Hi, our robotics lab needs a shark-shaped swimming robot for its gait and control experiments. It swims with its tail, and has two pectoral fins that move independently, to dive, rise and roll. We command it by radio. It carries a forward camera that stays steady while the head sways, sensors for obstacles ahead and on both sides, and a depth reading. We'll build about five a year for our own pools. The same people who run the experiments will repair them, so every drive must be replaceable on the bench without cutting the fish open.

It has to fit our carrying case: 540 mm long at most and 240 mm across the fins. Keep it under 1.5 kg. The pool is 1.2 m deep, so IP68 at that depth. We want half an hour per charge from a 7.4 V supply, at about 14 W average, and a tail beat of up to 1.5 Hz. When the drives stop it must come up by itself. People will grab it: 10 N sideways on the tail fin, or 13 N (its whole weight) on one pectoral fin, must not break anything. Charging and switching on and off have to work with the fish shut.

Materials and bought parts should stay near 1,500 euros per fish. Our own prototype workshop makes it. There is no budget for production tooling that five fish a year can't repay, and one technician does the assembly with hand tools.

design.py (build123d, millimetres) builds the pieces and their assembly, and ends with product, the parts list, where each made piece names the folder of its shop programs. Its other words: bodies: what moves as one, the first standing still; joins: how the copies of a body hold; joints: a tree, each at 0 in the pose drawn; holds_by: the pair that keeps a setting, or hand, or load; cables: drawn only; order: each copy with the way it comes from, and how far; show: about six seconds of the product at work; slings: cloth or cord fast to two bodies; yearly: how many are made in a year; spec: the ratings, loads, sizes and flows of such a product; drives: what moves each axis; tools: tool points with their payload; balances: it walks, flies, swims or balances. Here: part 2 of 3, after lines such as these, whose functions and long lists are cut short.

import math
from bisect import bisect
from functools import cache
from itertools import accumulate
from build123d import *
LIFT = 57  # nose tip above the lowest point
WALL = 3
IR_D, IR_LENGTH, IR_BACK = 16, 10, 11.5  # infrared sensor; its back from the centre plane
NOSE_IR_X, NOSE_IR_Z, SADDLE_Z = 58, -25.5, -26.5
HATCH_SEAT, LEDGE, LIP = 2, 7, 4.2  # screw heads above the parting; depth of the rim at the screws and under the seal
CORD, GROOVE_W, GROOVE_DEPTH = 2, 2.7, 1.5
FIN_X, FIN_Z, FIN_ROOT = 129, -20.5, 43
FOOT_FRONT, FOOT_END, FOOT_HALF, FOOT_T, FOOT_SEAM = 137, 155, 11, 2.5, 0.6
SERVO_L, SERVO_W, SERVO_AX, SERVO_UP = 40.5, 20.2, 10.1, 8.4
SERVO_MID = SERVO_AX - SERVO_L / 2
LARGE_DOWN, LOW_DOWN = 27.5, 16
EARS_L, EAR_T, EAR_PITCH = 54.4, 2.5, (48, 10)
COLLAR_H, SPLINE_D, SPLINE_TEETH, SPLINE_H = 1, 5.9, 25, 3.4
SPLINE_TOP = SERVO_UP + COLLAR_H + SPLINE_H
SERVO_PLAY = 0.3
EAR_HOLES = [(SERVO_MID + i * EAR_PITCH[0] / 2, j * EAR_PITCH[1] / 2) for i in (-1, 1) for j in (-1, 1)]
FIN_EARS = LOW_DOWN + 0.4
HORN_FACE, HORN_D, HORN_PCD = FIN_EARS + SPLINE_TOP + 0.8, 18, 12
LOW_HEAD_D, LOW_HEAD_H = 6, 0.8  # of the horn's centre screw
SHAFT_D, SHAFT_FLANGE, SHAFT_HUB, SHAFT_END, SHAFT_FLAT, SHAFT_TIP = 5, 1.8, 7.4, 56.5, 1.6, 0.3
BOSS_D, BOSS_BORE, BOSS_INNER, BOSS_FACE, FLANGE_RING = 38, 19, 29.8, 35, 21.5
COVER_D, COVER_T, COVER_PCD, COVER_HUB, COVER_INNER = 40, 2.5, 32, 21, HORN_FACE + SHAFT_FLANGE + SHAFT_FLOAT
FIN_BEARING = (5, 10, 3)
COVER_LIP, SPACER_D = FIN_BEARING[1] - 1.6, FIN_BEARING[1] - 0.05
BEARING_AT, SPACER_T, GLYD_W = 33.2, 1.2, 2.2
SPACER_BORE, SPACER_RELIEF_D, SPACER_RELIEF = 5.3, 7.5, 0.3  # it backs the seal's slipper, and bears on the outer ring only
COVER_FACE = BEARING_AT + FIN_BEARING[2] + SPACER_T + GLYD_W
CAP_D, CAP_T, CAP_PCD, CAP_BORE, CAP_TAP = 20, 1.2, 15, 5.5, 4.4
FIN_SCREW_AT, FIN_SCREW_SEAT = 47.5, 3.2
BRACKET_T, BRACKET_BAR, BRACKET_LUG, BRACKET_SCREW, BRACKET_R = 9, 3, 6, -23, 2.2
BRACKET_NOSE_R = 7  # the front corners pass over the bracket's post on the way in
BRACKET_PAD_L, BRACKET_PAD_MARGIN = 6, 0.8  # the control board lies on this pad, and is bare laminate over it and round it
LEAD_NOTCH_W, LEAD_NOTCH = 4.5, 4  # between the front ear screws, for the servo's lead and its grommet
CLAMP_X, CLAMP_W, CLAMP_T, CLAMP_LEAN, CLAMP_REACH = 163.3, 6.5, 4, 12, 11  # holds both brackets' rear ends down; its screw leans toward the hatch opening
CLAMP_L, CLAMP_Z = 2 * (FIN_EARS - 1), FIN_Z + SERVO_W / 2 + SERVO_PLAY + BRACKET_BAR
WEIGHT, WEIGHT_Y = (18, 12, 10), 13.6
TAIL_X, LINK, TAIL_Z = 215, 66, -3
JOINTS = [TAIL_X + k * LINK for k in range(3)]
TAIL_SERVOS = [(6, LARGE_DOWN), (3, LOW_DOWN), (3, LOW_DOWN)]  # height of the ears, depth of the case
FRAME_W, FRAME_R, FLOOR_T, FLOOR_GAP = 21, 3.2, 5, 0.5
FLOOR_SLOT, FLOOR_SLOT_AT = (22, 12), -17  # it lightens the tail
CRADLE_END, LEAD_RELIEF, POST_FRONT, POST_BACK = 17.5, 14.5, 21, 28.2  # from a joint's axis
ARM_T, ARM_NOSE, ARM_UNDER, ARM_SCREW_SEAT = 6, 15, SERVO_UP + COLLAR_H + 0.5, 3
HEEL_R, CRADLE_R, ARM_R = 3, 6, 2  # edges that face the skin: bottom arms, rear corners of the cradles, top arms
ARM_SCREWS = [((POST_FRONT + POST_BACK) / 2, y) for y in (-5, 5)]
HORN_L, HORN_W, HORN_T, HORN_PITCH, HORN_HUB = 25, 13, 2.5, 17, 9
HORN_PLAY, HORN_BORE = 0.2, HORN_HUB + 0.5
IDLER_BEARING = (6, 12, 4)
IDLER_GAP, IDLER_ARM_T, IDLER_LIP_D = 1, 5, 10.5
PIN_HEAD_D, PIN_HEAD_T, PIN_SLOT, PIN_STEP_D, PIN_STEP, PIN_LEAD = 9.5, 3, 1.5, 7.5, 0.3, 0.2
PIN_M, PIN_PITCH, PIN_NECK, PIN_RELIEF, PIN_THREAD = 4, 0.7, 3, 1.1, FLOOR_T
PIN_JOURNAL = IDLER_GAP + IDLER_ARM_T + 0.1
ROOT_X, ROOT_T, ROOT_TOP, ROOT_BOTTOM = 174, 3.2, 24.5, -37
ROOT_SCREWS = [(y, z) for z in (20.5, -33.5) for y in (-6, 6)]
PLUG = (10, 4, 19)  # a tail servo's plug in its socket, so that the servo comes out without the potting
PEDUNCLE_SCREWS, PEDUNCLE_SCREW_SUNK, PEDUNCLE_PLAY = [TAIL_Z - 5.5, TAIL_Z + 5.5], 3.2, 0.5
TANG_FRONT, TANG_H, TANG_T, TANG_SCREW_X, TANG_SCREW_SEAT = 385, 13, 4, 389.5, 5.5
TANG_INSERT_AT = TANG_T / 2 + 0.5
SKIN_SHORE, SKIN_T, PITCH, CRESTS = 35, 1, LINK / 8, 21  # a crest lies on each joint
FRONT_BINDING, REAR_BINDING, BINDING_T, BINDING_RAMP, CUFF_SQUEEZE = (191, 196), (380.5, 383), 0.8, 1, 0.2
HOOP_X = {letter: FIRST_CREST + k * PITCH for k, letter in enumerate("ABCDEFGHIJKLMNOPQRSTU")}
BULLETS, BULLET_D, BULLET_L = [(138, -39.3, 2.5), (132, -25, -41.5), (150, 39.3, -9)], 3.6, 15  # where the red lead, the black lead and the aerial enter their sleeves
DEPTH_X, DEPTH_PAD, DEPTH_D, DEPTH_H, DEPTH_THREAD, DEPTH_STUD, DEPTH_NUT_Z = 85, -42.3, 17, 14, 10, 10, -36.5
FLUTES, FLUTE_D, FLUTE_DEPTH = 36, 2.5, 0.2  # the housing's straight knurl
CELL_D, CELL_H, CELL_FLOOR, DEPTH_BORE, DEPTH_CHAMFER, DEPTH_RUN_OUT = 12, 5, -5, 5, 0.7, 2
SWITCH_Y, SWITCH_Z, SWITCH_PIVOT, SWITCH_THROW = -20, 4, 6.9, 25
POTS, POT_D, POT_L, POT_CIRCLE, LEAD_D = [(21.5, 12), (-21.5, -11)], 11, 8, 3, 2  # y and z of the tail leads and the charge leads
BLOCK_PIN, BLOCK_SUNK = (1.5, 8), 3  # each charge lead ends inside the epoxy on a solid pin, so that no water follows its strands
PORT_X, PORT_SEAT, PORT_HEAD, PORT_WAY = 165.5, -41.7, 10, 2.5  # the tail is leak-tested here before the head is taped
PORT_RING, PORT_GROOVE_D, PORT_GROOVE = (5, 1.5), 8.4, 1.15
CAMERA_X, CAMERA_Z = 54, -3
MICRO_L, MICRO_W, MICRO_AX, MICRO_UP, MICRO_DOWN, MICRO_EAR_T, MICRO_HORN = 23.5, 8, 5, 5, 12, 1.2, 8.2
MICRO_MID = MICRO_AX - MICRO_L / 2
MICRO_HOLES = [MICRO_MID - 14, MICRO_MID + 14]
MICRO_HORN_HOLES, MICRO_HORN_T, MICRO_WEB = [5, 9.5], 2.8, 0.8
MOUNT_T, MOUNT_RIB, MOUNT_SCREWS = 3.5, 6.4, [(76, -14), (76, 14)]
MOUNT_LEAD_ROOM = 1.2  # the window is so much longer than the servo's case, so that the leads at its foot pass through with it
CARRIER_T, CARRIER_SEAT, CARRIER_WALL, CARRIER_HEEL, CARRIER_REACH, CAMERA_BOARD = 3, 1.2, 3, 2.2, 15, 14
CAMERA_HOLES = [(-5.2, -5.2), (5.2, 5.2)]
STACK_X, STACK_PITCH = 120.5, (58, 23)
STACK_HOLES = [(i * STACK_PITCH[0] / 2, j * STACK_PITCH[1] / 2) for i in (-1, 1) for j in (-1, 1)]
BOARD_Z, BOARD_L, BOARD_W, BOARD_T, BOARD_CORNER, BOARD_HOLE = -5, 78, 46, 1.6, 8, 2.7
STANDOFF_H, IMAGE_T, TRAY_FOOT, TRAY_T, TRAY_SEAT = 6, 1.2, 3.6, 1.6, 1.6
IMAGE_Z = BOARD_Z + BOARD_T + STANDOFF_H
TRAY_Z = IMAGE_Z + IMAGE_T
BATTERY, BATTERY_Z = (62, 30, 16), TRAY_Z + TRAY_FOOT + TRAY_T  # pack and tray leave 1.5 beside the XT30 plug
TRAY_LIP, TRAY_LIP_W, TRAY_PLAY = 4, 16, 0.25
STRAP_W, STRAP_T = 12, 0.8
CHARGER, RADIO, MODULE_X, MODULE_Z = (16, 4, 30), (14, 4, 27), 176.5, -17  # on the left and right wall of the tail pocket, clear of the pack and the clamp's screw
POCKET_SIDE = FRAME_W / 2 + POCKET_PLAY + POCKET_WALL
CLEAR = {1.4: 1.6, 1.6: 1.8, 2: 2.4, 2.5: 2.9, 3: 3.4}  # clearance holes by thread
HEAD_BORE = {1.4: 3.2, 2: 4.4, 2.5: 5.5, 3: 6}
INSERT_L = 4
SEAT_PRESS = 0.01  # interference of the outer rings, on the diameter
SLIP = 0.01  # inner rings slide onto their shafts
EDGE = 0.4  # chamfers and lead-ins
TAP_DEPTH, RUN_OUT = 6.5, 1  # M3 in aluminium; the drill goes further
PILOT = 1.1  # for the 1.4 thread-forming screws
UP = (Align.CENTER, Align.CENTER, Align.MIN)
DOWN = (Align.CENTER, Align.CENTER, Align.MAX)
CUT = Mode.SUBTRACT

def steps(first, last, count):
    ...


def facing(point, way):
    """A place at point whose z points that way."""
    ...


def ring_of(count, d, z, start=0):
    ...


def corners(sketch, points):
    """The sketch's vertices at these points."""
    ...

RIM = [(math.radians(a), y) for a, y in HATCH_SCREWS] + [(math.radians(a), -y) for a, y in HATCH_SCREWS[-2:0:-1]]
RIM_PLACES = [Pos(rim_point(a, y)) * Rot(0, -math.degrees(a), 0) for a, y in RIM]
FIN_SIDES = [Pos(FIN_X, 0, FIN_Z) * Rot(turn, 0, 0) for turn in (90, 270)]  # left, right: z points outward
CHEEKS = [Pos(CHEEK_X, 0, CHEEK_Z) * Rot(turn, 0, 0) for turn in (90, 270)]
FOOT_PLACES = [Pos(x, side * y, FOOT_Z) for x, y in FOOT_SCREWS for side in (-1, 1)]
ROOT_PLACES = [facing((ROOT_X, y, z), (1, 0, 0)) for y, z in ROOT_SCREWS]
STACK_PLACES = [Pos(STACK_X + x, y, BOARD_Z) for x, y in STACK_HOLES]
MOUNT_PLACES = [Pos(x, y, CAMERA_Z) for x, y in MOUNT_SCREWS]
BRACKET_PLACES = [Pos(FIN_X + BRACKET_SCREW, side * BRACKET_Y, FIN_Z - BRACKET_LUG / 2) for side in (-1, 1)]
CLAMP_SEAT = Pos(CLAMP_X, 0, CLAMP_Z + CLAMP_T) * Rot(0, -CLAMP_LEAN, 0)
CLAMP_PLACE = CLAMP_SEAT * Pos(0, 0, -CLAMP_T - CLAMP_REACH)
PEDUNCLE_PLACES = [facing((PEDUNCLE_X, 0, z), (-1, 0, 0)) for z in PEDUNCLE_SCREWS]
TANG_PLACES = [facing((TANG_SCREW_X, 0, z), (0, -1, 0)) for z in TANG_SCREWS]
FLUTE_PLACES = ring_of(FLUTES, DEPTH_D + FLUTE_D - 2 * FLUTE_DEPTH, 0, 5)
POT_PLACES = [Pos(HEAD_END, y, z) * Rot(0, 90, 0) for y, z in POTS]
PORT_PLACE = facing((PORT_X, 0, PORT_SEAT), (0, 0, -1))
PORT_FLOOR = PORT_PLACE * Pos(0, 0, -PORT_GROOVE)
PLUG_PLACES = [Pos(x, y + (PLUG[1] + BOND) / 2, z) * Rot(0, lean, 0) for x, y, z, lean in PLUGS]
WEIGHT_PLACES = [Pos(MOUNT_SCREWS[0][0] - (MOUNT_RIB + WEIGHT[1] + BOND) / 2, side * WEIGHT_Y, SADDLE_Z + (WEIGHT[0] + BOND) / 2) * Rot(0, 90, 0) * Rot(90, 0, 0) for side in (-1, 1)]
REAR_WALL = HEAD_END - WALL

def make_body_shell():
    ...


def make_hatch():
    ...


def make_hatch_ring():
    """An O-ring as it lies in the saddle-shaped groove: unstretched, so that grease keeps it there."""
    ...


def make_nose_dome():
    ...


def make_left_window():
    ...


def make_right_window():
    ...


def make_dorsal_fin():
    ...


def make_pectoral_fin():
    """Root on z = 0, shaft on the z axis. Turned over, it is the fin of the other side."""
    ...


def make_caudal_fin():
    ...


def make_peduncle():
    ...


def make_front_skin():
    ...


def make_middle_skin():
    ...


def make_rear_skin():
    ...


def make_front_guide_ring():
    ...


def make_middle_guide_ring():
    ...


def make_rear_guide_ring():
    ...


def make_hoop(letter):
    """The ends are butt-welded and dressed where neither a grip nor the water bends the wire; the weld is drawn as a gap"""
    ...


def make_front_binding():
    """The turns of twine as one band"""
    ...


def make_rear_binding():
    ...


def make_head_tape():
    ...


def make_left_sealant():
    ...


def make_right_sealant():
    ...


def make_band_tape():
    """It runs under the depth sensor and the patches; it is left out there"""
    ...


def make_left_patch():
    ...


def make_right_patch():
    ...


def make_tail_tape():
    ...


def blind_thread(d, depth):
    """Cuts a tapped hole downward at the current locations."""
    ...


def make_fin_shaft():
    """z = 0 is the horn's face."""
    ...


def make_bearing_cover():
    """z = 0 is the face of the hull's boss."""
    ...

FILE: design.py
def make_bearing_spacer():
    with BuildPart() as spacer:
        Cylinder(SPACER_D / 2, SPACER_T, align=UP)
        Cylinder(SPACER_BORE / 2, SPACER_T, align=UP, mode=CUT)
        Cylinder(SPACER_RELIEF_D / 2, SPACER_RELIEF, align=UP, mode=CUT)
    return spacer.part


def make_seal_cap():
    with BuildPart() as cap:
        Cylinder(CAP_D / 2, CAP_T, align=UP)
        chamfer(cap.edges().group_by(Axis.Z)[-1], EDGE)
        Hole(CAP_BORE / 2)
        with Locations(*ring_of(4, CAP_PCD, CAP_T)):
            Hole(CLEAR[2] / 2)
    return cap.part


BRACKET_HOLES = [(-x, y) for x, y in EAR_HOLES]
BRACKET_PAD = STACK_X + STACK_PITCH[0] / 2 - FIN_X


def bracket_outline():
    """The fin servo's frame, seen along the shaft: a window with a notch for the lead, a lug ahead, and a pad for the boards on either edge."""
    front, rear = (-SERVO_MID + side * (EARS_L / 2 + 0.2) for side in (-1, 1))
    long, wide, pad = SERVO_L / 2 + SERVO_PLAY, SERVO_W / 2 + SERVO_PLAY, BOARD_Z - FIN_Z
    edge, foot = wide + BRACKET_BAR, BRACKET_SCREW - HEAD_BORE[3] / 2
    half = [(foot, BRACKET_LUG / 2), (front, BRACKET_LUG / 2), (front, edge), (BRACKET_PAD - 5.5, edge),
            (BRACKET_PAD - BRACKET_PAD_L / 2, pad), (BRACKET_PAD + BRACKET_PAD_L / 2, pad), (BRACKET_PAD + 5.5, edge), (rear, edge)]
    with BuildSketch() as outline:
        Polygon(*[(x, -y) for x, y in half], *half[::-1], align=None)
        fillet(corners(outline, [(x, side * y) for x, y in (half[1], half[3], half[6], half[7]) for side in (-1, 1)]), BRACKET_R)
        fillet(corners(outline, [(front, side * edge) for side in (-1, 1)]), BRACKET_NOSE_R)
        with Locations((-SERVO_MID, 0)):
            Rectangle(2 * long, 2 * wide, mode=CUT)
            with GridLocations(2 * long - 3, 2 * wide - 3, 2, 2):  # reliefs for the case's corners
                Circle(BRACKET_R, mode=CUT)
        with Locations((-SERVO_MID - long - LEAD_NOTCH, 0)):
            SlotOverall(3 * LEAD_NOTCH, LEAD_NOTCH_W, align=(Align.MIN, Align.CENTER), mode=CUT)
    return outline.sketch


def make_fin_servo_bracket():
    """The servo's ears lie on z = 0. Turned over, it is the bracket of the other side."""
    with BuildPart() as bracket:
        extrude(bracket_outline(), amount=-BRACKET_T)
        with Locations(*BRACKET_HOLES):
            Hole(3 / 2)  # M3
        with Locations(facing((BRACKET_SCREW, 0, -BRACKET_T / 2), (0, 1, 0))):
            Cylinder(CLEAR[3] / 2, BRACKET_LUG, mode=CUT)
        with Locations(facing((BRACKET_PAD, 0, STACK_PITCH[1] / 2 - FIN_EARS), (0, 1, 0))):
            Cylinder(2.5 / 2, 40, mode=CUT)  # M2.5
    return bracket.part


def clamp_section():
    """x and z of the strip's corners; its top is square to the screw."""
    rise = CLAMP_W / 2 * math.tan(math.radians(CLAMP_LEAN))
    return [(-CLAMP_W / 2, 0), (CLAMP_W / 2, 0), (CLAMP_W / 2, CLAMP_T + rise), (-CLAMP_W / 2, CLAMP_T - rise)]


def make_bracket_clamp():
    with BuildPart() as clamp:
        with BuildSketch(Plane.XZ):
            Polygon(*clamp_section(), align=None)
        extrude(amount=CLAMP_L / 2, both=True)
        with Locations(Pos(0, 0, CLAMP_T) * Rot(0, -CLAMP_LEAN, 0)):
            Hole(CLEAR[3] / 2)
    return clamp.part


def floor_of(k):
    """Top and underside of the floor under tail servo k."""
    ears, down = TAIL_SERVOS[k]
    return ears - down - FLOOR_GAP, ears - down - FLOOR_GAP - FLOOR_T


def arm_of(k):
    """Underside of the top arm, and top and underside of the bottom arm, at joint k."""
    top = floor_of(k)[1] - IDLER_GAP
    return TAIL_SERVOS[k][0] + ARM_UNDER, top, top - IDLER_ARM_T


def frame_outline(k):
    """Frame k from the side: 0 is the root cradle, 1 and 2 the links, 3 the end frame. x = 0 is the joint ahead of it, or the root cradle's own."""
    axis = LINK * (k > 0)
    if k < 3:
        ears, (floor, under) = TAIL_SERVOS[k][0], floor_of(k)
    if k == 0:
        front, back = ROOT_X - TAIL_X, ROOT_X - TAIL_X + ROOT_T
        ahead, bends = [(back, ROOT_TOP), (front, ROOT_TOP), (front, ROOT_BOTTOM), (back, ROOT_BOTTOM)], []
    else:
        top, arm, bottom = arm_of(k - 1)
        back = POST_BACK
        ahead, bends = [(back, top), (POST_FRONT, top), (POST_FRONT, arm), (-FRAME_W / 2, arm), (-FRAME_W / 2, bottom), (back, bottom)], [(POST_FRONT, arm)]
    behind = [(back, under), (axis + CRADLE_END, under), (axis + CRADLE_END, ears), (back, ears)] if k < 3 else []
    with BuildSketch() as outline:
        Polygon(*ahead, *behind, align=None)
        fillet(corners(outline, bends + behind[:1]), FRAME_R)
        if k < 3:
            fillet(corners(outline, behind[1:2]), FLOOR_T)
            window = SERVO_L + 2 * SERVO_PLAY
            with Locations((axis + SERVO_MID, floor + FRAME_R)):
                Rectangle(window, 50, align=(Align.CENTER, Align.MIN), mode=CUT)
            start = axis + SERVO_MID - window / 2 - 1.8
            with Locations((start, floor + FRAME_R)):  # clears the case's corners, and lets the lead out sideways
                SlotOverall(axis + LEAD_RELIEF - start, 2 * FRAME_R, align=(Align.MIN, Align.CENTER), mode=CUT)
    return outline.sketch


def bottom_arm_outline():
    with BuildSketch() as outline:
        Circle(FRAME_W / 2)
        Rectangle(POST_BACK, FRAME_W, align=(Align.MIN, Align.CENTER))
    return outline.sketch


def floor_slot(k):
    with BuildSketch() as slot:
        with Locations((LINK * (k > 0) + FLOOR_SLOT_AT, 0)):
            SlotOverall(*FLOOR_SLOT)
    return slot.sketch


def tail_frame(k):
    with BuildPart() as frame:
        extrude(Plane.XZ * frame_outline(k), amount=FRAME_W / 2, both=True)
        if k < 3:
            with Locations(*[(LINK * (k > 0) + x, y, TAIL_SERVOS[k][0]) for x, y in EAR_HOLES]):
                blind_thread(3, TAP_DEPTH)
            with Locations((LINK * (k > 0), 0, floor_of(k)[1])):
                Cylinder(PIN_M / 2, FLOOR_T, align=UP, mode=CUT)  # M4 for the idler pin
            extrude(floor_slot(k).moved(Pos(0, 0, floor_of(k)[1])), amount=FLOOR_T, mode=CUT)
            with BuildSketch(Plane.XY.offset(TAIL_SERVOS[k][0])):  # round corners of the cradle
                with Locations((LINK * (k > 0) + CRADLE_END, 0)):
                    Rectangle(2 * CRADLE_R, FRAME_W + 2)
                    RectangleRounded(4 * CRADLE_R, FRAME_W, CRADLE_R, align=(Align.MAX, Align.CENTER), mode=CUT)
            extrude(amount=floor_of(k)[1] - TAIL_SERVOS[k][0], mode=CUT)
        if k == 0:
            with Locations(*[facing((ROOT_X - TAIL_X, y, z), (1, 0, 0)) for y, z in ROOT_SCREWS]):
                Cylinder(CLEAR[3] / 2, ROOT_T, align=UP, mode=CUT)
        else:
            top, arm, bottom = arm_of(k - 1)
            with BuildSketch(Plane.XY.offset(bottom)):  # round end of the bottom arm
                Rectangle(FRAME_W, FRAME_W, align=(Align.MAX, Align.CENTER))
                Circle(FRAME_W / 2, mode=CUT)
            extrude(amount=IDLER_ARM_T, mode=CUT)
            heel = extrude(bottom_arm_outline().moved(Pos(0, 0, bottom)), amount=IDLER_ARM_T, mode=Mode.PRIVATE).solid()
            add(heel.cut(heel.fillet(HEEL_R, heel.faces().sort_by(Axis.Z)[0].edges())), mode=CUT)
            with Locations((0, 0, bottom)):
                Cylinder((IDLER_BEARING[1] - SEAT_PRESS) / 2, IDLER_BEARING[2], align=UP, mode=CUT)
                Cylinder(IDLER_LIP_D / 2, IDLER_ARM_T, align=UP, mode=CUT)
                Cone(IDLER_BEARING[1] / 2 + EDGE, IDLER_BEARING[1] / 2, EDGE, align=UP, mode=CUT)
            with Locations(*[(x, y, top) for x, y in ARM_SCREWS]):
                blind_thread(3, TAP_DEPTH)
        if k == 3:
            with Locations(*[facing((POST_FRONT, 0, z), (-1, 0, 0)) for z in PEDUNCLE_SCREWS]):
                CounterBoreHole(CLEAR[3] / 2, HEAD_BORE[3] / 2, PEDUNCLE_SCREW_SUNK)
    return frame.part


def make_root_cradle():
    return tail_frame(0)


def make_first_link_frame():
    return tail_frame(1)


def make_second_link_frame():
    return tail_frame(2)


def make_end_frame():
    return tail_frame(3)


def arm_outline():
    with BuildSketch() as outline:
        with Locations((-ARM_NOSE + FRAME_W / 2, 0)):
            Circle(FRAME_W / 2)
            Rectangle(POST_BACK + ARM_NOSE - FRAME_W / 2, FRAME_W, align=(Align.MIN, Align.CENTER))
        fillet(outline.vertices().group_by(Axis.X)[-1], ARM_R + 0.5)
    return outline.sketch


def make_top_arm():
    with BuildPart() as arm:
        extrude(arm_outline(), amount=ARM_T)
        fillet(arm.edges().group_by(Axis.Z)[-1], ARM_R)
        with BuildSketch(Plane.XY.offset(ARM_T)):  # the horn lies flush in it
            SlotOverall(HORN_L + HORN_PLAY, HORN_W + HORN_PLAY)
        extrude(amount=-HORN_T, mode=CUT)
        Hole(HORN_BORE / 2)
        with GridLocations(HORN_PITCH, 1, 2, 1):
            Hole(2.5 / 2)  # M2.5
        with Locations(*[(x, y, ARM_T) for x, y in ARM_SCREWS]):
            CounterBoreHole(CLEAR[3] / 2, HEAD_BORE[3] / 2, ARM_T - ARM_SCREW_SEAT)
    return arm.part


def make_idler_pin():
    """The shoulder seats on z = 0, and the M4 thread points up."""
    r, m, head = (IDLER_BEARING[0] - SLIP) / 2, PIN_M / 2, -PIN_JOURNAL - PIN_STEP
    with BuildPart() as pin:
        with BuildSketch(Plane.XZ) as half:
            Polygon((0, head - PIN_HEAD_T), (PIN_HEAD_D / 2, head - PIN_HEAD_T), (PIN_HEAD_D / 2, head), (PIN_STEP_D / 2, head), (PIN_STEP_D / 2, -PIN_JOURNAL), (r, -PIN_JOURNAL),
                    (r, 0), (PIN_NECK / 2, 0), (PIN_NECK / 2, PIN_RELIEF), (m, PIN_RELIEF), (m, PIN_THREAD), (0, PIN_THREAD), align=None)
            chamfer(corners(half, [(m, PIN_THREAD)]), EDGE)
            chamfer(corners(half, [(r, 0)]), PIN_LEAD)
        revolve(axis=Axis.Z)
        with Locations((0, 0, head - PIN_HEAD_T)):
            Box(PIN_HEAD_D + 1, PIN_SLOT, PIN_HEAD_T / 2, align=UP, mode=CUT)
    return pin.part


def make_depth_sensor_housing():
    """The shoulder seats on z = 0; the stud is M10 x 1."""
    r, stud = DEPTH_D / 2, DEPTH_THREAD / 2
    with BuildPart() as housing:
        with BuildSketch(Plane.XZ) as half:
            Polygon((CELL_D / 2, -DEPTH_H), (r, -DEPTH_H), (r, 0), (stud, 0), (stud, DEPTH_STUD), (DEPTH_BORE / 2, DEPTH_STUD), (DEPTH_BORE / 2, CELL_FLOOR), (CELL_D / 2, CELL_FLOOR), align=None)
            chamfer(corners(half, [(r, -DEPTH_H), (stud, DEPTH_STUD)]), DEPTH_CHAMFER)
            chamfer(corners(half, [(CELL_D / 2, -DEPTH_H)]), EDGE)
        revolve(axis=Axis.Z)
        with Locations(*FLUTE_PLACES):
            Cylinder(FLUTE_D / 2, DEPTH_H, align=DOWN, mode=CUT)
    return housing.part


def make_camera_mount():
    """The camera's axis is z, and the servo's ears lie against z = 0 from below."""
    aft, wing = MOUNT_SCREWS[0][0] - CAMERA_X, MOUNT_SCREWS[1][1]
    with BuildPart() as mount:
        with BuildSketch() as plan:
            with Locations((-MICRO_HOLES[1] - 2.5, 0)):
                Rectangle(aft + MICRO_HOLES[1] + 6, MICRO_W + 5, align=(Align.MIN, Align.CENTER))
            fillet(plan.vertices().group_by(Axis.X)[0], 6)
            with Locations((aft, 0)):
                SlotCenterToCenter(2 * wing, 7, rotation=90)
            with Locations((-MICRO_MID, 0)):
                Rectangle(MICRO_L + MOUNT_LEAD_ROOM, MICRO_W + 0.4, mode=CUT)
            with Locations((aft, -wing), (aft, wing)):
                Circle(CLEAR[2] / 2, mode=CUT)
            with Locations(*[(-x, 0) for x in MICRO_HOLES]):
                Circle(PILOT / 2, mode=CUT)
        extrude(amount=MOUNT_T)
    return mount.part


def make_camera_carrier():
    """In the micro servo's coordinates: x forward, z down."""
    with BuildPart() as carrier:
        with BuildSketch(Plane.XY.offset(MICRO_HORN)) as plan:
            with Locations((CARRIER_HEEL, 0)):  # clear of the horn's screw
                Rectangle(CARRIER_REACH - CARRIER_HEEL, CAMERA_BOARD, align=(Align.MIN, Align.CENTER))
            fillet(plan.vertices().group_by(Axis.X)[0], 3)
        extrude(amount=CARRIER_T)
        with Locations((CARRIER_REACH, 0, MICRO_HORN)):
            Box(CARRIER_WALL, CAMERA_BOARD, MICRO_HORN + CAMERA_BOARD / 2, align=(Align.MAX, Align.CENTER, Align.MAX))
        with Locations(*[(x, 0, MICRO_HORN + CARRIER_T) for x in MICRO_HORN_HOLES]):
            CounterBoreHole(CLEAR[1.4] / 2, HEAD_BORE[1.4] / 2, CARRIER_T - CARRIER_SEAT, CARRIER_T)
        with Locations(*[facing((CARRIER_REACH, y, z), (1, 0, 0)) for y, z in CAMERA_HOLES]):
            Cylinder(PILOT / 2, CARRIER_WALL, align=DOWN, mode=CUT)
    return carrier.part


def make_battery_tray():
    with BuildPart() as tray:
        with BuildSketch(Plane.XY.offset(TRAY_FOOT)):
            RectangleRounded(STACK_PITCH[0] + 9, BATTERY[1], 5)
            with GridLocations(STACK_PITCH[0] / 2 + 2, 1, 2, 1):
                RectangleRounded(14, 16, 3, mode=CUT)
        extrude(amount=TRAY_T)
        with Locations(*[(side * (BATTERY[0] / 2 + TRAY_PLAY + TRAY_T / 2), 0, TRAY_FOOT + TRAY_T) for side in (-1, 1)]):  # end stops for the pack
            Box(TRAY_T, TRAY_LIP_W, TRAY_LIP, align=UP)
        with Locations(*STACK_HOLES):
            Cylinder(3.9, TRAY_FOOT + TRAY_T, align=UP)
        with Locations(*[(x, y, TRAY_FOOT + TRAY_T) for x, y in STACK_HOLES]):
            CounterBoreHole(CLEAR[2.5] / 2, HEAD_BORE[2.5] / 2, TRAY_FOOT + TRAY_T - TRAY_SEAT)
    return tray.part


def make_trim_weight():
    with BuildPart() as weight:
        Box(*WEIGHT)
    return weight.part


def board_outline():
    x, y, c = BOARD_L / 2, BOARD_W / 2, BOARD_CORNER
    return [(-x + c, -y), (x - c, -y), (x, -y + c), (x, y - c), (x - c, y), (-x + c, y), (-x, y - c), (-x, -y + c)]


def make_control_board():
    with BuildPart() as board:
        with BuildSketch():
            Polygon(*board_outline(), align=None)
            with Locations(*STACK_HOLES):
                Circle(BOARD_HOLE / 2, mode=CUT)
        extrude(amount=BOARD_T)
    return board.part


# Bought parts


def spline_outline(play=0, count=SPLINE_TEETH):
    with BuildSketch() as teeth:
        Polygon(*[((SPLINE_D / 2 + play - 0.3 * (k % 2)) * math.cos(a), (SPLINE_D / 2 + play - 0.3 * (k % 2)) * math.sin(a))
                  for k, a in enumerate(steps(0, 2 * math.pi, 2 * count)[:-1])], align=None)
    return teeth.sketch

def servo_case(down):
    with BuildPart() as case:
        with Locations((SERVO_MID, 0, SERVO_UP)):
            Box(SERVO_L, SERVO_W, SERVO_UP + down, align=DOWN)
        fillet(case.edges().filter_by(Axis.Z), 1)
        chamfer(case.edges().group_by(Axis.Z)[-1], 0.8)
        with BuildSketch(Plane.XY.offset(-3), Plane.XY.offset(3 - down)):  # seams between lid, middle and floor
            with Locations((SERVO_MID, 0)):
                Rectangle(SERVO_L + 1, SERVO_W + 1)
                Rectangle(SERVO_L - 0.8, SERVO_W - 0.8, mode=CUT)
        extrude(amount=0.3, mode=CUT)
        with BuildSketch():
            with Locations((SERVO_MID, 0)):
                RectangleRounded(EARS_L, SERVO_W - 1.6, 1.6)
            with Locations(*EAR_HOLES):
                Circle(CLEAR[3] / 2, mode=CUT)  # brass eyelets
        extrude(amount=EAR_T)
        with Locations((0, 0, SERVO_UP)):
            Cylinder(6.5, COLLAR_H, align=UP)
        with Locations((0, 0, SERVO_UP + COLLAR_H)):
            Cylinder(SPLINE_D / 2 + 0.05, 6, align=DOWN, mode=CUT)
    return case.part


def make_large_servo_case():
    return servo_case(LARGE_DOWN)


def make_low_servo_case():
    return servo_case(LOW_DOWN)


def make_servo_output():
    with BuildPart() as output:
        with Locations((0, 0, SERVO_UP + COLLAR_H)):
            Cylinder(SPLINE_D / 2, 6, align=DOWN)
        extrude(spline_outline().moved(Pos(0, 0, SPLINE_TOP)), amount=-SPLINE_H)
        with Locations((0, 0, SPLINE_TOP)):
            Cylinder(3 / 2, 6, align=DOWN, mode=CUT)
    return output.part


def make_tail_horn():
    """In the servo's coordinates."""
    top = ARM_UNDER + ARM_T
    with BuildPart() as horn:
        with BuildSketch(Plane.XY.offset(top)):
            SlotOverall(HORN_L, HORN_W)
            with GridLocations(HORN_PITCH, 1, 2, 1):
                Circle(CLEAR[2.5] / 2, mode=CUT)
        extrude(amount=-HORN_T)
        with Locations((0, 0, ARM_UNDER)):
            Cylinder(HORN_HUB / 2, ARM_T, align=UP)
        extrude(spline_outline(0.01).moved(Pos(0, 0, SPLINE_TOP)), amount=-SPLINE_H, mode=CUT)
        with Locations((0, 0, top)):
            Hole(CLEAR[3] / 2)
    return horn.part


def make_fin_horn():
    """In the servo's coordinates."""
    top = HORN_FACE - FIN_EARS
    with BuildPart() as horn:
        with Locations((0, 0, top)):
            Cylinder(HORN_D / 2, 3, align=DOWN)
            Cylinder(HORN_HUB / 2, top - ARM_UNDER, align=DOWN)
            Hole(CLEAR[3] / 2)
        extrude(spline_outline(0.01).moved(Pos(0, 0, SPLINE_TOP)), amount=-SPLINE_H, mode=CUT)
        with Locations(*ring_of(4, HORN_PCD, top, 45)):
            Hole(2 / 2)
    return horn.part


def make_micro_servo_case():
    with BuildPart() as case:
        with Locations((MICRO_MID, 0, MICRO_UP)):
            Box(MICRO_L, MICRO_W, MICRO_UP + MICRO_DOWN, align=DOWN)
        fillet(case.edges().filter_by(Axis.Z), 0.8)
        with BuildSketch():
            with Locations((MICRO_MID, 0)):
                RectangleRounded(MICRO_HOLES[1] - MICRO_HOLES[0] + 4, MICRO_W, 3)
            with Locations(*[(x, 0) for x in MICRO_HOLES]):
                Circle(CLEAR[1.4] / 2, mode=CUT)
        extrude(amount=MICRO_EAR_T)
        with Locations((0, 0, MICRO_UP)):
            Cylinder(2.05, 4, align=DOWN, mode=CUT)
    return case.part


def make_micro_servo_output():
    with BuildPart() as output:
        with Locations((0, 0, MICRO_UP - 4)):
            Cylinder(2, 4.2, align=UP)
        extrude(spline_outline(-1, 20).moved(Pos(0, 0, MICRO_UP)), amount=MICRO_HORN - MICRO_WEB - MICRO_UP)
        with Locations((0, 0, MICRO_HORN)):
            Cylinder(1.6 / 2, 5, align=DOWN, mode=CUT)
    return output.part


def make_camera_horn():
    with BuildPart() as horn:
        with BuildSketch(Plane.XY.offset(MICRO_HORN)):
            with Locations((-3, 0)):
                SlotOverall(MICRO_HORN_HOLES[1] + 5, 6, align=(Align.MIN, Align.CENTER))
            with Locations(*[(x, 0) for x in MICRO_HORN_HOLES]):
                Circle(PILOT / 2, mode=CUT)
            Circle(CLEAR[1.6] / 2, mode=CUT)
        extrude(amount=-MICRO_HORN_T)
        extrude(spline_outline(-0.99, 20).moved(Pos(0, 0, MICRO_HORN - MICRO_WEB)), amount=-MICRO_HORN_T, mode=CUT)
    return horn.part


def make_camera():
    """The board's back is z = 0."""
    with BuildPart() as camera:
        Box(CAMERA_BOARD, CAMERA_BOARD, 1.2, align=UP)
        Cylinder(4.6, 5, align=UP)
        Cylinder(3.8, 9, align=UP)
        with Locations((0, 0, 9)):
            Cone(1.6, 3, 0.8, align=DOWN, mode=CUT)
        with Locations(*CAMERA_HOLES):
            Hole(CLEAR[1.4] / 2)
    return camera.part


def make_inertial_unit():
    with BuildPart() as unit:
        Box(13, 11, 1, align=UP)
        Box(4, 4, 2, align=UP)
    return unit.part


def make_infrared_sensor():
    with BuildPart() as sensor:
        Cylinder(IR_D / 2, IR_LENGTH, align=UP)
        chamfer(sensor.edges().group_by(Axis.Z)[-1], 0.6)
        with Locations((-3.5, 0, IR_LENGTH), (3.5, 0, IR_LENGTH)):  # sender and receiver
            Cylinder(2.6, 1, align=DOWN, mode=CUT)
    return sensor.part


def make_pressure_cell():
    with BuildPart() as cell:
        Cylinder(CELL_D / 2 - 0.05, CELL_H, align=DOWN)
        Cylinder(1.5, CELL_H + 2, align=DOWN)
    return cell.part


def make_image_unit():
    with BuildPart() as unit:
        with BuildSketch():
            RectangleRounded(STACK_PITCH[0] + 7, STACK_PITCH[1] + 7, 3.5)
            with Locations(*STACK_HOLES):
                Circle(BOARD_HOLE / 2, mode=CUT)
        extrude(amount=IMAGE_T)
        for x, y, long, wide, high in ((-4, 0, 13, 13, 1.3), (14, 2, 11, 12, 1.2), (-29.5, 0, 5, 14, 2.2), (29.5, 0, 5, 8, 2.6)):  # processor, memory, camera socket, link socket
            with Locations((x, y, IMAGE_T)):
                Box(long, wide, high, align=UP)
    return unit.part


def make_radio():
    with BuildPart() as radio:
        Box(RADIO[0], 1.2, RADIO[2], align=(Align.CENTER, Align.MIN, Align.CENTER))
        Box(RADIO[0] - 2, RADIO[1], RADIO[2] - 9, align=(Align.CENTER, Align.MIN, Align.CENTER))
    return radio.part


def make_charger():
    with BuildPart() as charger:
        Box(CHARGER[0], 1.2, CHARGER[2], align=(Align.CENTER, Align.MAX, Align.CENTER))
        Box(CHARGER[0] - 2, CHARGER[1], CHARGER[2] - 4, align=(Align.CENTER, Align.MAX, Align.CENTER))
    return charger.part


def make_battery():
    with BuildPart() as battery:
        Box(*BATTERY, align=UP)
        fillet(battery.edges().filter_by(Axis.X), 4)
        fillet(battery.faces().filter_by(Axis.X).edges(), 1.5)
    return battery.part


def make_battery_strap():
    """Round the battery and its tray; z = 0 is the battery's underside."""
    with BuildPart() as strap:
        with BuildSketch(Plane.YZ) as loop:
            with Locations((0, -TRAY_T)):
                Rectangle(BATTERY[1], BATTERY[2] + TRAY_T, align=(Align.CENTER, Align.MIN))
            fillet(loop.vertices().group_by(Axis.Y)[-1], 4)
            inside = loop.face()
            offset(amount=STRAP_T)
            add(inside, mode=CUT)
        extrude(amount=STRAP_W / 2, both=True)
    return strap.part


def make_switch_body():
    """The case seats behind the wall on z = 0; the bush is M6 x 0.75."""
    with BuildPart() as body:
        Box(13.2, 7.9, 9.7, align=DOWN)
        Cylinder(3, 9, align=UP)
        with Locations((0, 0, SWITCH_PIVOT - 2.2)):
            Cylinder(2.2, 5, align=UP, mode=CUT)
        with Locations((-4.7, 0, -9.7), (0, 0, -9.7)):
            Box(0.8, 2, 4.2, align=DOWN)
    return body.part


def make_switch_lever():
    with BuildPart() as lever:
        Sphere(2.16)
        Cone(1, 1.5, 11, align=UP)
        with Locations((0, 0, 11)):
            Sphere(1.5)
    return lever.part


def make_switch_boot():
    """Rubber, moulded onto the nut that seats on z = 0; the lever has room for its throw inside."""
    with BuildPart() as boot:
        add(make_panel_nut(6, 8, 2))
        with BuildSketch(Plane.XZ):
            Polygon((3, 2), (4.6, 2), (5, 15.5), (3.6, 17.5), (0, 17.5), (0, 16.7), (3.2, 16.7), (4.2, 15.3), (3.8, 3), (3, 3), align=None)
        revolve(axis=Axis.Z)
    return boot.part


def make_potting(leads, bore=LEAD_D):
    """Epoxy, poured round the leads. A core that runs through unbroken is bared and tinned solid inside it."""
    with BuildPart() as plug:
        Cylinder(POT_D / 2 - 0.02, POT_L, align=DOWN)
        with PolarLocations(POT_CIRCLE, leads, 90):
            Hole(bore / 2)
            Cylinder(LEAD_D / 2, BLOCK_SUNK, align=DOWN, mode=CUT)
    return plug.part


def make_block_pin():
    with BuildPart() as pin:
        Cylinder(BLOCK_PIN[0] / 2, BLOCK_PIN[1], align=DOWN)
    return pin.part


def make_servo_plug():
    with BuildPart() as plug:
        Box(PLUG[0] - 2, PLUG[1] - 1.4, PLUG[2])
        with Locations((0, 0, PLUG[2] / 2)):  # the socket's shroud
            Box(*PLUG[:2], PLUG[2] - 4, align=DOWN)
    return plug.part


def make_bullet_plug():
    with BuildPart() as plug:
        Cylinder(BULLET_D / 2, BULLET_L, align=UP)
        fillet(plug.edges().filter_by(GeomType.CIRCLE), 0.6)
    return plug.part


def tube(bore, outside, long):
    with BuildPart() as ring:
        Cylinder(outside / 2, long, align=UP)
        Cylinder(bore / 2, long, align=UP, mode=CUT)
    return ring.part


def make_inner_ring(bore, outside, wide):
    return tube(bore, bore + 0.31 * (outside - bore), wide)


def make_outer_ring(bore, outside, wide):
    return tube(bore + 0.31 * (outside - bore) + 0.1, outside, wide)


def make_glyd_ring():
    return tube(SHAFT_D, FIN_BEARING[1] + 0.8, GLYD_W)  # free size, before the bore squeezes it


def make_o_ring(bore, cord=CORD):
    with BuildPart() as ring:
        Torus((bore + cord) / 2, cord / 2)
    return ring.part


def make_insert(thread):
    with BuildPart() as insert:
        Cylinder((thread + 1) / 2, INSERT_L, align=DOWN)
        Cylinder(thread / 2, INSERT_L, align=DOWN, mode=CUT)
    return insert.part


def make_panel_nut(thread, flats, thick):
    with BuildPart() as nut:
        with BuildSketch():
            RegularPolygon(flats / 2, 6, major_radius=False)
            Circle(thread / 2, mode=CUT)
        extrude(amount=thick)
    return nut.part


def make_standoff():
    with BuildPart() as standoff:
        with BuildSketch():
            RegularPolygon(2.5, 6, major_radius=False)
        extrude(amount=STANDOFF_H)
        Cylinder(2.5 / 2, 6, align=DOWN)
        with Locations((0, 0, STANDOFF_H)):
            Cylinder(2.5 / 2, 4.5, align=DOWN, mode=CUT)
    return standoff.part


def make_cap_screw(d, long):
    """ISO 4762."""
    head, key = {2: (3.8, 1.5), 2.5: (4.5, 2), 3: (5.5, 2.5)}[d]
    with BuildPart() as screw:
        Cylinder(head / 2, d, align=UP)
        chamfer(screw.edges().group_by(Axis.Z)[-1], d / 12)
        Cylinder(d / 2, long, align=DOWN)
        with BuildSketch(Plane.XY.offset(d)):
            RegularPolygon(key / 2, 6, major_radius=False)
        extrude(amount=-0.55 * d, mode=CUT)
    return screw.part


def make_pan_screw(d, long):
    """ISO 7045."""
    head, high = {1.4: (2.6, 1.1), 1.6: (3.2, 1.3), 2: (4, 1.6), 2.5: (5, 2.1), 3: (5.6, 2.4)}[d]
    with BuildPart() as screw:
        Cylinder(head / 2, high, align=UP)
        fillet(screw.edges().group_by(Axis.Z)[-1], high / 2)
        Cylinder(d / 2, long, align=DOWN)
        with Locations((0, 0, high)):
            for turn in (0, 90):
                Box(d, d / 4, high / 2, rotation=(0, 0, turn), align=DOWN, mode=CUT)
    return screw.part


def make_low_screw(d, long, head=LOW_HEAD_D):
    with BuildPart() as screw:
        Cylinder(head / 2, LOW_HEAD_H, align=UP)
        Cylinder(d / 2, long, align=DOWN)
        with BuildSketch(Plane.XY.offset(LOW_HEAD_H)):
            RegularPolygon(d / 4, 6, major_radius=False)
        extrude(amount=-d / 2, mode=CUT)
    return screw.part


def make_sunk_screw(d, long):
    """ISO 10642."""
    with BuildPart() as screw:
        Cone(d / 2, 1.12 * d, 0.62 * d, align=DOWN)
        Cylinder(d / 2, long, align=DOWN)
        with BuildSketch():
            RegularPolygon(0.32 * d, 6, major_radius=False)
        extrude(amount=-0.4 * d, mode=CUT)
    return screw.part


HEAD = Pos(0, 0, LIFT)
SIDES = [HEAD * side for side in FIN_SIDES]
FIN_SERVOS = [side * Pos(0, 0, FIN_EARS) * Rot(0, 0, 180) for side in SIDES]
SERVOS = [HEAD * Pos(x, 0, ears) for x, (ears, down) in zip(JOINTS, TAIL_SERVOS)]
AXES = [HEAD * Pos(x, 0, 0) for x in JOINTS]
MICRO = HEAD * Pos(CAMERA_X, 0, CAMERA_Z) * Rot(0, 180, 0)
LENS = MICRO * Pos(CARRIER_REACH, 0, 0) * Rot(0, 90, 0) * Rot(0, 0, 90)
DEPTH = HEAD * Pos(DEPTH_X, 0, DEPTH_PAD)
SWITCH = HEAD * Pos(REAR_WALL, SWITCH_Y, SWITCH_Z) * Rot(0, 90, 0)
STACK = HEAD * Pos(STACK_X, 0, 0)

if __name__ == "__main__":
    low_case, output, pin, top_arm, horn = make_low_servo_case(), make_servo_output(), make_idler_pin(), make_top_arm(), make_tail_horn()
    bracket, fin_horn, shaft, cover, spacer = make_fin_servo_bracket(), make_fin_horn(), make_fin_shaft(), make_bearing_cover(), make_bearing_spacer()
    cap, fin, infrared, standoff = make_seal_cap(), make_pectoral_fin(), make_infrared_sensor(), make_standoff()
    m2_insert, m3_insert, m2_screw, m3_screw = make_insert(2), make_insert(3), make_cap_screw(2, 6), make_cap_screw(3, 8)
    cover_screw, cap_screw, flange_screw, small_screw = make_pan_screw(2, 6), make_pan_screw(2, 5), make_sunk_screw(2, 4), make_pan_screw(1.4, 4)
    assembly = Compound(children=[
        HEAD * make_body_shell(),  # Body shell-1
        HEAD * make_hatch(),  # Hatch-1
        HEAD * make_hatch_ring(),  # Hatch O-ring-1
        *[HEAD * place * m2_insert for place in RIM_PLACES],  # Hatch insert
        *[HEAD * place * Pos(0, 0, HATCH_SEAT) * m2_screw for place in RIM_PLACES],  # Hatch screw
        HEAD * make_nose_dome(),  # Nose dome-1
        HEAD * make_left_window(),  # Left window-1
        HEAD * make_right_window(),  # Right window-1
        HEAD * make_dorsal_fin(),  # Dorsal fin-1
        *[HEAD * place * m2_insert for place in FOOT_PLACES],  # Dorsal insert
        *[HEAD * place * Pos(0, 0, FOOT_T) * cover_screw for place in FOOT_PLACES[:2]],  # Dorsal front screw
        *[HEAD * place * Pos(0, 0, FOOT_T) * m2_screw for place in FOOT_PLACES[2:]],  # Dorsal rear screw
        *[HEAD * cheek * Pos(0, 0, IR_BACK) * infrared for cheek in CHEEKS],  # Infrared sensor
        HEAD * Pos(NOSE_IR_X + IR_LENGTH, 0, NOSE_IR_Z) * Rot(0, -90, 0) * Rot(0, 0, 90) * infrared,  # Infrared sensor-3
        DEPTH * make_depth_sensor_housing(),  # Depth sensor housing-1
        DEPTH * Pos(0, 0, CELL_FLOOR) * make_pressure_cell(),  # Pressure sensor-1
        DEPTH * Pos(0, 0, GROOVE_DEPTH - CORD / 2) * make_o_ring(DEPTH_THREAD + 0.5),  # Depth port O-ring-1
        HEAD * Pos(DEPTH_X, 0, DEPTH_NUT_Z) * make_panel_nut(DEPTH_THREAD, 14, 3),  # Depth port nut-1
        SWITCH * make_switch_body(),  # Switch-1
        SWITCH * Pos(0, 0, SWITCH_PIVOT) * Rot(0, -SWITCH_THROW / 2, 0) * make_switch_lever(),  # Switch lever-1
        SWITCH * Pos(0, 0, WALL) * make_switch_boot(),  # Switch boot-1
        HEAD * POT_PLACES[0] * make_potting(4),  # Tail lead potting-1
        HEAD * POT_PLACES[1] * make_potting(2, BLOCK_PIN[0]),  # Charge lead potting-1
        *[HEAD * POT_PLACES[1] * place * make_block_pin() for place in ring_of(2, 2 * POT_CIRCLE, -BLOCK_SUNK, 90)],  # Feed-through pin
        HEAD * PORT_FLOOR * m3_insert,  # Test port insert-1
        HEAD * PORT_PLACE * Pos(0, 0, -PORT_GROOVE / 2) * make_o_ring(*PORT_RING),  # Test port O-ring-1
        HEAD * PORT_PLACE * make_low_screw(3, 6, PORT_HEAD),  # Test port screw-1
        HEAD * make_left_sealant(),  # Left groove sealant-1
        HEAD * make_right_sealant(),  # Right groove sealant-1
        *[HEAD * place * make_trim_weight() for place in WEIGHT_PLACES],  # Trim weight
        *[side * Pos(0, 0, FIN_EARS) * bracket for side in SIDES],  # Fin servo bracket
        *[HEAD * place * m3_insert for place in BRACKET_PLACES],  # Bracket insert
        *[HEAD * place * Pos(0, 0, BRACKET_LUG) * make_cap_screw(3, 10) for place in BRACKET_PLACES],  # Bracket screw
        HEAD * Pos(CLAMP_X, 0, CLAMP_Z) * make_bracket_clamp(),  # Bracket clamp-1
        HEAD * CLAMP_PLACE * m3_insert,  # Clamp insert-1
        HEAD * CLAMP_SEAT * make_cap_screw(3, 20),  # Clamp screw-1
        *[place * low_case for place in FIN_SERVOS],  # Fin servo
        *[place * output for place in FIN_SERVOS],  # Fin servo output
        *[place * Pos(x, y, EAR_T) * m3_screw for place in FIN_SERVOS + SERVOS for x, y in EAR_HOLES],  # Servo screw
        *[place * fin_horn for place in FIN_SERVOS],  # Fin horn
        *[side * Pos(0, 0, HORN_FACE) * make_low_screw(3, 6) for side in SIDES],  # Fin horn screw
        *[side * Pos(0, 0, HORN_FACE) * shaft for side in SIDES],  # Fin shaft
        *[side * place * flange_screw for side in SIDES for place in ring_of(4, HORN_PCD, HORN_FACE + SHAFT_FLANGE, 45)],  # Shaft screw
        *[side * Pos(0, 0, BOSS_FACE - GROOVE_DEPTH + CORD / 2) * make_o_ring(FLANGE_RING) for side in SIDES],  # Flange O-ring
        *[side * Pos(0, 0, BOSS_FACE) * cover for side in SIDES],  # Bearing cover
        *[side * place * m2_insert for side in SIDES for place in ring_of(6, COVER_PCD, BOSS_FACE, 30)],  # Cover insert
        *[side * place * cover_screw for side in SIDES for place in ring_of(6, COVER_PCD, BOSS_FACE + COVER_T, 30)],  # Cover screw
        *[side * Pos(0, 0, BEARING_AT) * make_outer_ring(*FIN_BEARING) for side in SIDES],  # Fin bearing outer ring
        *[side * Pos(0, 0, BEARING_AT) * make_inner_ring(*FIN_BEARING) for side in SIDES],  # Fin bearing inner ring
        *[side * Pos(0, 0, BEARING_AT + FIN_BEARING[2]) * spacer for side in SIDES],  # Bearing spacer
        *[side * Pos(0, 0, COVER_FACE - GLYD_W) * make_glyd_ring() for side in SIDES],  # Glyd ring
        *[side * Pos(0, 0, COVER_FACE) * cap for side in SIDES],  # Seal cap
        *[side * place * cap_screw for side in SIDES for place in ring_of(4, CAP_PCD, COVER_FACE + CAP_T)],  # Cap screw
        *[side * Pos(0, 0, FIN_ROOT) * fin for side in SIDES],  # Pectoral fin
        *[side * facing((0, FIN_SCREW_SEAT, FIN_SCREW_AT), (0, 1, 0)) * make_pan_screw(2.5, 5) for side in SIDES],  # Fin screw
        HEAD * Pos(CAMERA_X, 0, CAMERA_Z) * make_camera_mount(),  # Camera mount-1
        *[HEAD * place * m2_insert for place in MOUNT_PLACES],  # Mount insert
        *[HEAD * place * Pos(0, 0, MOUNT_T) * make_cap_screw(2, 8) for place in MOUNT_PLACES],  # Mount screw
        MICRO * make_micro_servo_case(),  # Camera servo-1
        MICRO * make_micro_servo_output(),  # Camera servo output-1
        MICRO * make_camera_horn(),  # Camera horn-1
        MICRO * Pos(0, 0, MICRO_HORN) * make_pan_screw(1.6, 4),  # Camera horn screw-1
        MICRO * make_camera_carrier(),  # Camera carrier-1
        LENS * make_camera(),  # Camera-1
        MICRO * Pos((CARRIER_HEEL + CARRIER_REACH) / 2, 0, MICRO_HORN + CARRIER_T) * make_inertial_unit(),  # Inertial unit-1
        *[MICRO * Pos(x, 0, MICRO_EAR_T) * small_screw for x in MICRO_HOLES],  # Small screw
        *[MICRO * Pos(x, 0, MICRO_HORN + CARRIER_SEAT) * small_screw for x in MICRO_HORN_HOLES],  # Small screw
        *[LENS * Pos(x, y, 1.2) * small_screw for x, y in CAMERA_HOLES],  # Small screw
        STACK * Pos(0, 0, BOARD_Z) * make_control_board(),  # Control board-1
        *[HEAD * place * make_insert(2.5) for place in STACK_PLACES[:2]],  # Board insert
        *[HEAD * place * Pos(0, 0, BOARD_T) * standoff for place in STACK_PLACES],  # Standoff
        STACK * Pos(0, 0, IMAGE_Z) * make_image_unit(),  # Image processing board-1
        STACK * Pos(0, 0, TRAY_Z) * make_battery_tray(),  # Battery tray-1
        *[STACK * Pos(x, y, TRAY_Z + TRAY_SEAT) * make_pan_screw(2.5, 6) for x, y in STACK_HOLES],  # Tray screw
        STACK * Pos(0, 0, BATTERY_Z) * make_battery(),  # Battery-1
        STACK * Pos(0, 0, BATTERY_Z) * make_battery_strap(),  # Battery strap-1
        HEAD * Pos(MODULE_X, POCKET_SIDE, MODULE_Z) * make_radio(),  # Radio module-1
        HEAD * Pos(MODULE_X, -POCKET_SIDE, MODULE_Z) * make_charger(),  # Charger module-1
        AXES[0] * make_root_cradle(),  # Root cradle-1
        *[HEAD * place * m3_insert for place in ROOT_PLACES],  # Root insert
        *[HEAD * place * Pos(0, 0, ROOT_T) * m3_screw for place in ROOT_PLACES],  # Root screw
        SERVOS[0] * make_large_servo_case(),  # First tail servo-1
        SERVOS[0] * output,  # First tail servo output-1
        *[place * low_case for place in SERVOS[1:]],  # Tail servo
        *[place * output for place in SERVOS[1:]],  # Tail servo output
        AXES[0] * make_first_link_frame(),  # First link frame-1
        AXES[1] * make_second_link_frame(),  # Second link frame-1
        AXES[2] * make_end_frame(),  # End frame-1
        *[place * Pos(0, 0, ARM_UNDER) * top_arm for place in SERVOS],  # Top arm
        *[place * Pos(x, y, ARM_UNDER + ARM_SCREW_SEAT) * m3_screw for place in SERVOS for x, y in ARM_SCREWS],  # Arm screw
        *[place * horn for place in SERVOS],  # Tail horn
        *[place * Pos(side * HORN_PITCH / 2, 0, ARM_UNDER + ARM_T) * make_pan_screw(2.5, 6) for place in SERVOS for side in (-1, 1)],  # Horn screw
        *[place * Pos(0, 0, ARM_UNDER + ARM_T) * m3_screw for place in SERVOS],  # Spline screw
        *[axis * Pos(0, 0, floor_of(k)[1]) * pin for k, axis in enumerate(AXES)],  # Idler pin
        *[axis * Pos(0, 0, arm_of(k)[2]) * make_outer_ring(*IDLER_BEARING) for k, axis in enumerate(AXES)],  # Idler bearing outer ring
        *[axis * Pos(0, 0, arm_of(k)[2]) * make_inner_ring(*IDLER_BEARING) for k, axis in enumerate(AXES)],  # Idler bearing inner ring
        *[HEAD * place * make_servo_plug() for place in PLUG_PLACES],  # Servo plug
        HEAD * make_front_guide_ring(),  # Front guide ring-1
        HEAD * make_middle_guide_ring(),  # Middle guide ring-1
        HEAD * make_rear_guide_ring(),  # Rear guide ring-1
        HEAD * make_peduncle(),  # Peduncle-1
        *[HEAD * place * m3_insert for place in PEDUNCLE_PLACES],  # Peduncle insert
        *[HEAD * place * Pos(0, 0, POST_BACK - POST_FRONT - PEDUNCLE_SCREW_SUNK) * m3_screw for place in PEDUNCLE_PLACES],  # Peduncle screw
        HEAD * make_caudal_fin(),  # Caudal fin-1
        *[HEAD * place * Pos(0, 0, -TANG_INSERT_AT) * m2_insert for place in TANG_PLACES],  # Tang insert
        *[HEAD * place * Pos(0, 0, TANG_SCREW_SEAT) * make_cap_screw(2, 12) for place in TANG_PLACES],  # Tang screw
        HEAD * make_front_skin(),  # Front skin-1
        HEAD * make_middle_skin(),  # Middle skin-1
        HEAD * make_rear_skin(),  # Rear skin-1
        HEAD * Pos(HOOP_X["A"], 0, 0) * make_hoop("A"),  # Hoop A-1
        HEAD * Pos(HOOP_X["B"], 0, 0) * make_hoop("B"),  # Hoop B-1
        HEAD * Pos(HOOP_X["C"], 0, 0) * make_hoop("C"),  # Hoop C-1
        HEAD * Pos(HOOP_X["D"], 0, 0) * make_hoop("D"),  # Hoop D-1
        HEAD * Pos(HOOP_X["E"], 0, 0) * make_hoop("E"),  # Hoop E-1
        HEAD * Pos(HOOP_X["F"], 0, 0) * make_hoop("F"),  # Hoop F-1
        HEAD * Pos(HOOP_X["G"], 0, 0) * make_hoop("G"),  # Hoop G-1
        HEAD * Pos(HOOP_X["H"], 0, 0) * make_hoop("H"),  # Hoop H-1
        HEAD * Pos(HOOP_X["I"], 0, 0) * make_hoop("I"),  # Hoop I-1
        HEAD * Pos(HOOP_X["J"], 0, 0) * make_hoop("J"),  # Hoop J-1
        HEAD * Pos(HOOP_X["K"], 0, 0) * make_hoop("K"),  # Hoop K-1
        HEAD * Pos(HOOP_X["L"], 0, 0) * make_hoop("L"),  # Hoop L-1
        HEAD * Pos(HOOP_X["M"], 0, 0) * make_hoop("M"),  # Hoop M-1
        HEAD * Pos(HOOP_X["N"], 0, 0) * make_hoop("N"),  # Hoop N-1
        HEAD * Pos(HOOP_X["O"], 0, 0) * make_hoop("O"),  # Hoop O-1
        HEAD * Pos(HOOP_X["P"], 0, 0) * make_hoop("P"),  # Hoop P-1
        HEAD * Pos(HOOP_X["Q"], 0, 0) * make_hoop("Q"),  # Hoop Q-1
        HEAD * Pos(HOOP_X["R"], 0, 0) * make_hoop("R"),  # Hoop R-1
        HEAD * Pos(HOOP_X["S"], 0, 0) * make_hoop("S"),  # Hoop S-1
        HEAD * Pos(HOOP_X["T"], 0, 0) * make_hoop("T"),  # Hoop T-1
        HEAD * Pos(HOOP_X["U"], 0, 0) * make_hoop("U"),  # Hoop U-1
        HEAD * make_front_binding(),  # Front binding-1
        HEAD * facing((REAR_BINDING[0], 0, TAIL_Z), (1, 0, 0)) * make_rear_binding(),  # Rear binding-1
        HEAD * make_head_tape(),  # Head tape-1
        HEAD * make_band_tape(),  # Band tape-1
        HEAD * make_left_patch(),  # Left tape patch-1
        HEAD * make_right_patch(),  # Right tape patch-1
        *[HEAD * Pos(point) * Rot(0, 90, 0) * make_bullet_plug() for point in BULLETS[:2]],  # Charge plug
        HEAD * Pos(BULLETS[2]) * Rot(0, 90, 0) * make_bullet_plug(),  # Aerial cap-1
        HEAD * Pos(0, 0, TAIL_Z) * make_tail_tape(),  # Tail tape-1
    ])


def copies(name, *numbers):
    return [f"{name}-{n}" for n in numbers]


def run_of(name, first, count):
    return copies(name, *range(first, first + count))


def made(name, material, finish, **more):
    return {name: {"folder": name.lower().replace(" ", "_"), "material": material, "finish": finish, **more}}


def bought(names, what, material=None, finish=None, grams=None, **more):
    told = {"bought": what, "material": material, "finish": finish, "grams": grams, **more}
    return {name: {key: value for key, value in told.items() if value} for name in names.split(", ")}


def screws(names, size, finish="stainless steel"):
    return bought(names, size, "stainless steel A2", finish)


def thread(d, pitch, start, end, male=False):
    return {"male": male, "d": d, "pitch": pitch, "from": list(start), "to": list(end)}


def at(x, y, z):
    """A point of the hull in the product's frame."""
    return [x, y, z + LIFT]


def put(names, way=(0, 0, 1), travel=30):
    return {"put": [names] if isinstance(names, str) else names, "from": list(way), "travel": travel}


def along_rim(name):
    return [put(f"{name}-{n + 1}", (-math.sin(a), 0, math.cos(a)), 30) for n, (a, y) in enumerate(RIM)]


LARGE_SERVO = "digital coreless hobby servo 40 x 20 x 37, titanium gears, potentiometer, overload cut-out, 7.4 V, 1.6 N m, travel 180 deg, stall 4.8 A"
LOW_SERVO = "low-profile digital hobby servo 41 x 20 x 26, metal gears, potentiometer, overload cut-out, 7.4 V, 0.9 N m, travel 180 deg, stall 2.5 A"
MICRO_SERVO = "sub-micro digital hobby servo 23.5 x 8 x 17, potentiometer, overload cut-out, 7.4 V, 0.2 N m, travel 120 deg, stall 0.6 A"
TOGGLE = "sealed toggle switch M6, on-off, SPST, 3 A, IP67"
SPLINE_THREAD = [thread(3, 0.5, (0, 0, SPLINE_TOP), (0, 0, SPLINE_TOP - 6))]
BLACK, FIN_GREY, GLOSS, ALU = "#1e1b21 paint", "#3a353c paint", "#1a161c plastic", "aluminium 6061-T6"

PIECES = {
    **made("Body shell", "PA12", BLACK), **made("Hatch", "PA12", BLACK),
    **made("Dorsal fin", "PA12", BLACK), **made("Pectoral fin", "PA12", FIN_GREY), **made("Caudal fin", "PA12", FIN_GREY), **made("Peduncle", "PA12", BLACK),
    **made("Nose dome", "resin", "clear"), **made("Left window", "resin", "clear"), **made("Right window", "resin", "clear"),
    **{name: entry for place in ("Front", "Middle", "Rear") for name, entry in made(f"{place} skin", "rubber CR", GLOSS, shore_a=SKIN_SHORE).items()},
    **{name: entry for letter in HOOP_X for name, entry in made(f"Hoop {letter}", "stainless spring steel 301", "stainless steel").items()},
    **{name: entry for place in ("Front", "Middle", "Rear") for name, entry in made(f"{place} guide ring", "PA12", "white plastic").items()},

    **made("Fin servo bracket", "brass C360", "brass"), **made("Bracket clamp", "brass C360", "brass"), **made("Trim weight", "brass C360", "brass"),
    **made("Bearing cover", ALU, "aluminium"), **made("Seal cap", ALU, "aluminium"),
    **made("Bearing spacer", "acetal (POM)", "white plastic"),
    **made("Fin shaft", "stainless steel 316", "stainless steel"),
    **made("Idler pin", "stainless steel 303", "stainless steel", threads=[thread(PIN_M, PIN_PITCH, (0, 0, PIN_RELIEF), (0, 0, PIN_THREAD), True)]),
    **made("Depth sensor housing", "stainless steel 316", "stainless steel", threads=[thread(DEPTH_THREAD, 1, (0, 0, DEPTH_RUN_OUT), (0, 0, DEPTH_STUD), True)]),
    **made("Root cradle", ALU, "aluminium", threads=[thread(PIN_M, PIN_PITCH, (0, 0, floor_of(0)[1]), (0, 0, floor_of(0)[0]))]),
    **made("First link frame", ALU, "aluminium", threads=[thread(PIN_M, PIN_PITCH, (LINK, 0, floor_of(1)[1]), (LINK, 0, floor_of(1)[0]))]),
    **made("Second link frame", ALU, "aluminium", threads=[thread(PIN_M, PIN_PITCH, (LINK, 0, floor_of(2)[1]), (LINK, 0, floor_of(2)[0]))]),
    **made("End frame", ALU, "aluminium"), **made("Top arm", ALU, "aluminium"),
    **made("Camera mount", "PA12", "white plastic"), **made("Camera carrier", "PA12", "white plastic"), **made("Battery tray", "PA12", "white plastic"),
    **made("Control board", "FR4", "green"),
    **bought("First tail servo", LARGE_SERVO, "aluminium and PA6", "black plastic", 66),
    **bought("First tail servo output", LARGE_SERVO, "steel", "steel", 2, threads=SPLINE_THREAD),
    **bought("Fin servo, Tail servo", LOW_SERVO, "aluminium and PA6", "black plastic", 43),
    **bought("Fin servo output, Tail servo output", LOW_SERVO, "steel", "steel", 2, threads=SPLINE_THREAD),
    **bought("Camera servo", MICRO_SERVO, "aluminium", "black plastic", 7.5),
    **bought("Camera servo output", MICRO_SERVO, "steel", "steel", 0.5, threads=[thread(1.6, 0.35, (0, 0, MICRO_HORN - MICRO_WEB), (0, 0, MICRO_HORN - 5))]),
    **bought("Camera horn", "micro servo horn, one arm, 20 teeth", "acetal", "white plastic", 0.2),
    **bought("Tail horn", "aluminium servo horn, two arms, 25 teeth", "aluminium", "#2456c8 paint", 2.2),
    **bought("Fin horn", "aluminium servo disc horn 18, 25 teeth, 4 x M2", "aluminium", "#2456c8 paint", 2,
             threads=[thread(2, 0.4, place.position, place.position - Vector(0, 0, 3)) for place in ring_of(4, HORN_PCD, HORN_FACE - FIN_EARS, 45)]),
    **bought("Fin bearing outer ring", "stainless ball bearing SMR105, 5 x 10 x 3", "stainless steel", "stainless steel", 0.7),
    **bought("Fin bearing inner ring", "stainless ball bearing SMR105, 5 x 10 x 3", "stainless steel", "stainless steel", 0.3),
    **bought("Idler bearing outer ring", "stainless ball bearing SMR126, 6 x 12 x 4", "stainless steel", "stainless steel", 1.2),
    **bought("Idler bearing inner ring", "stainless ball bearing SMR126, 6 x 12 x 4", "stainless steel", "stainless steel", 0.5),
    **bought("Glyd ring", "rotary Glyd ring seal 5 x 10 x 2.2, PTFE slipper on an FKM O-ring", "rubber FKM and PTFE", "#9aa82c plastic", 0.25),
    **bought("Hatch O-ring", "O-ring 85 x 2.5, FKM", "rubber FKM", "black rubber", 2.4),
    **bought("Flange O-ring", "ORING 21.5x2", "rubber FKM"), **bought("Depth port O-ring", "ORING 10.5x2", "rubber FKM"), **bought("Test port O-ring", "ORING 5x1.5", "rubber FKM"),
    **bought("Battery", "lithium polymer battery pack 2S, 7.4 V, 1.2 Ah, 20 C, with protection board, XT30 plug, and a lead for centre tap and thermistor", "foil pouch, lithium polymer", "silver foil", 62),
    **bought("Battery strap", "hook-and-loop strap 12 x 150", "nylon webbing", "black fabric", 1, flexible=True),
    **bought("Image processing board", "image processing module 65 x 30, 5 V 1.5 W", "FR4", "#d8b42a plastic", 11),
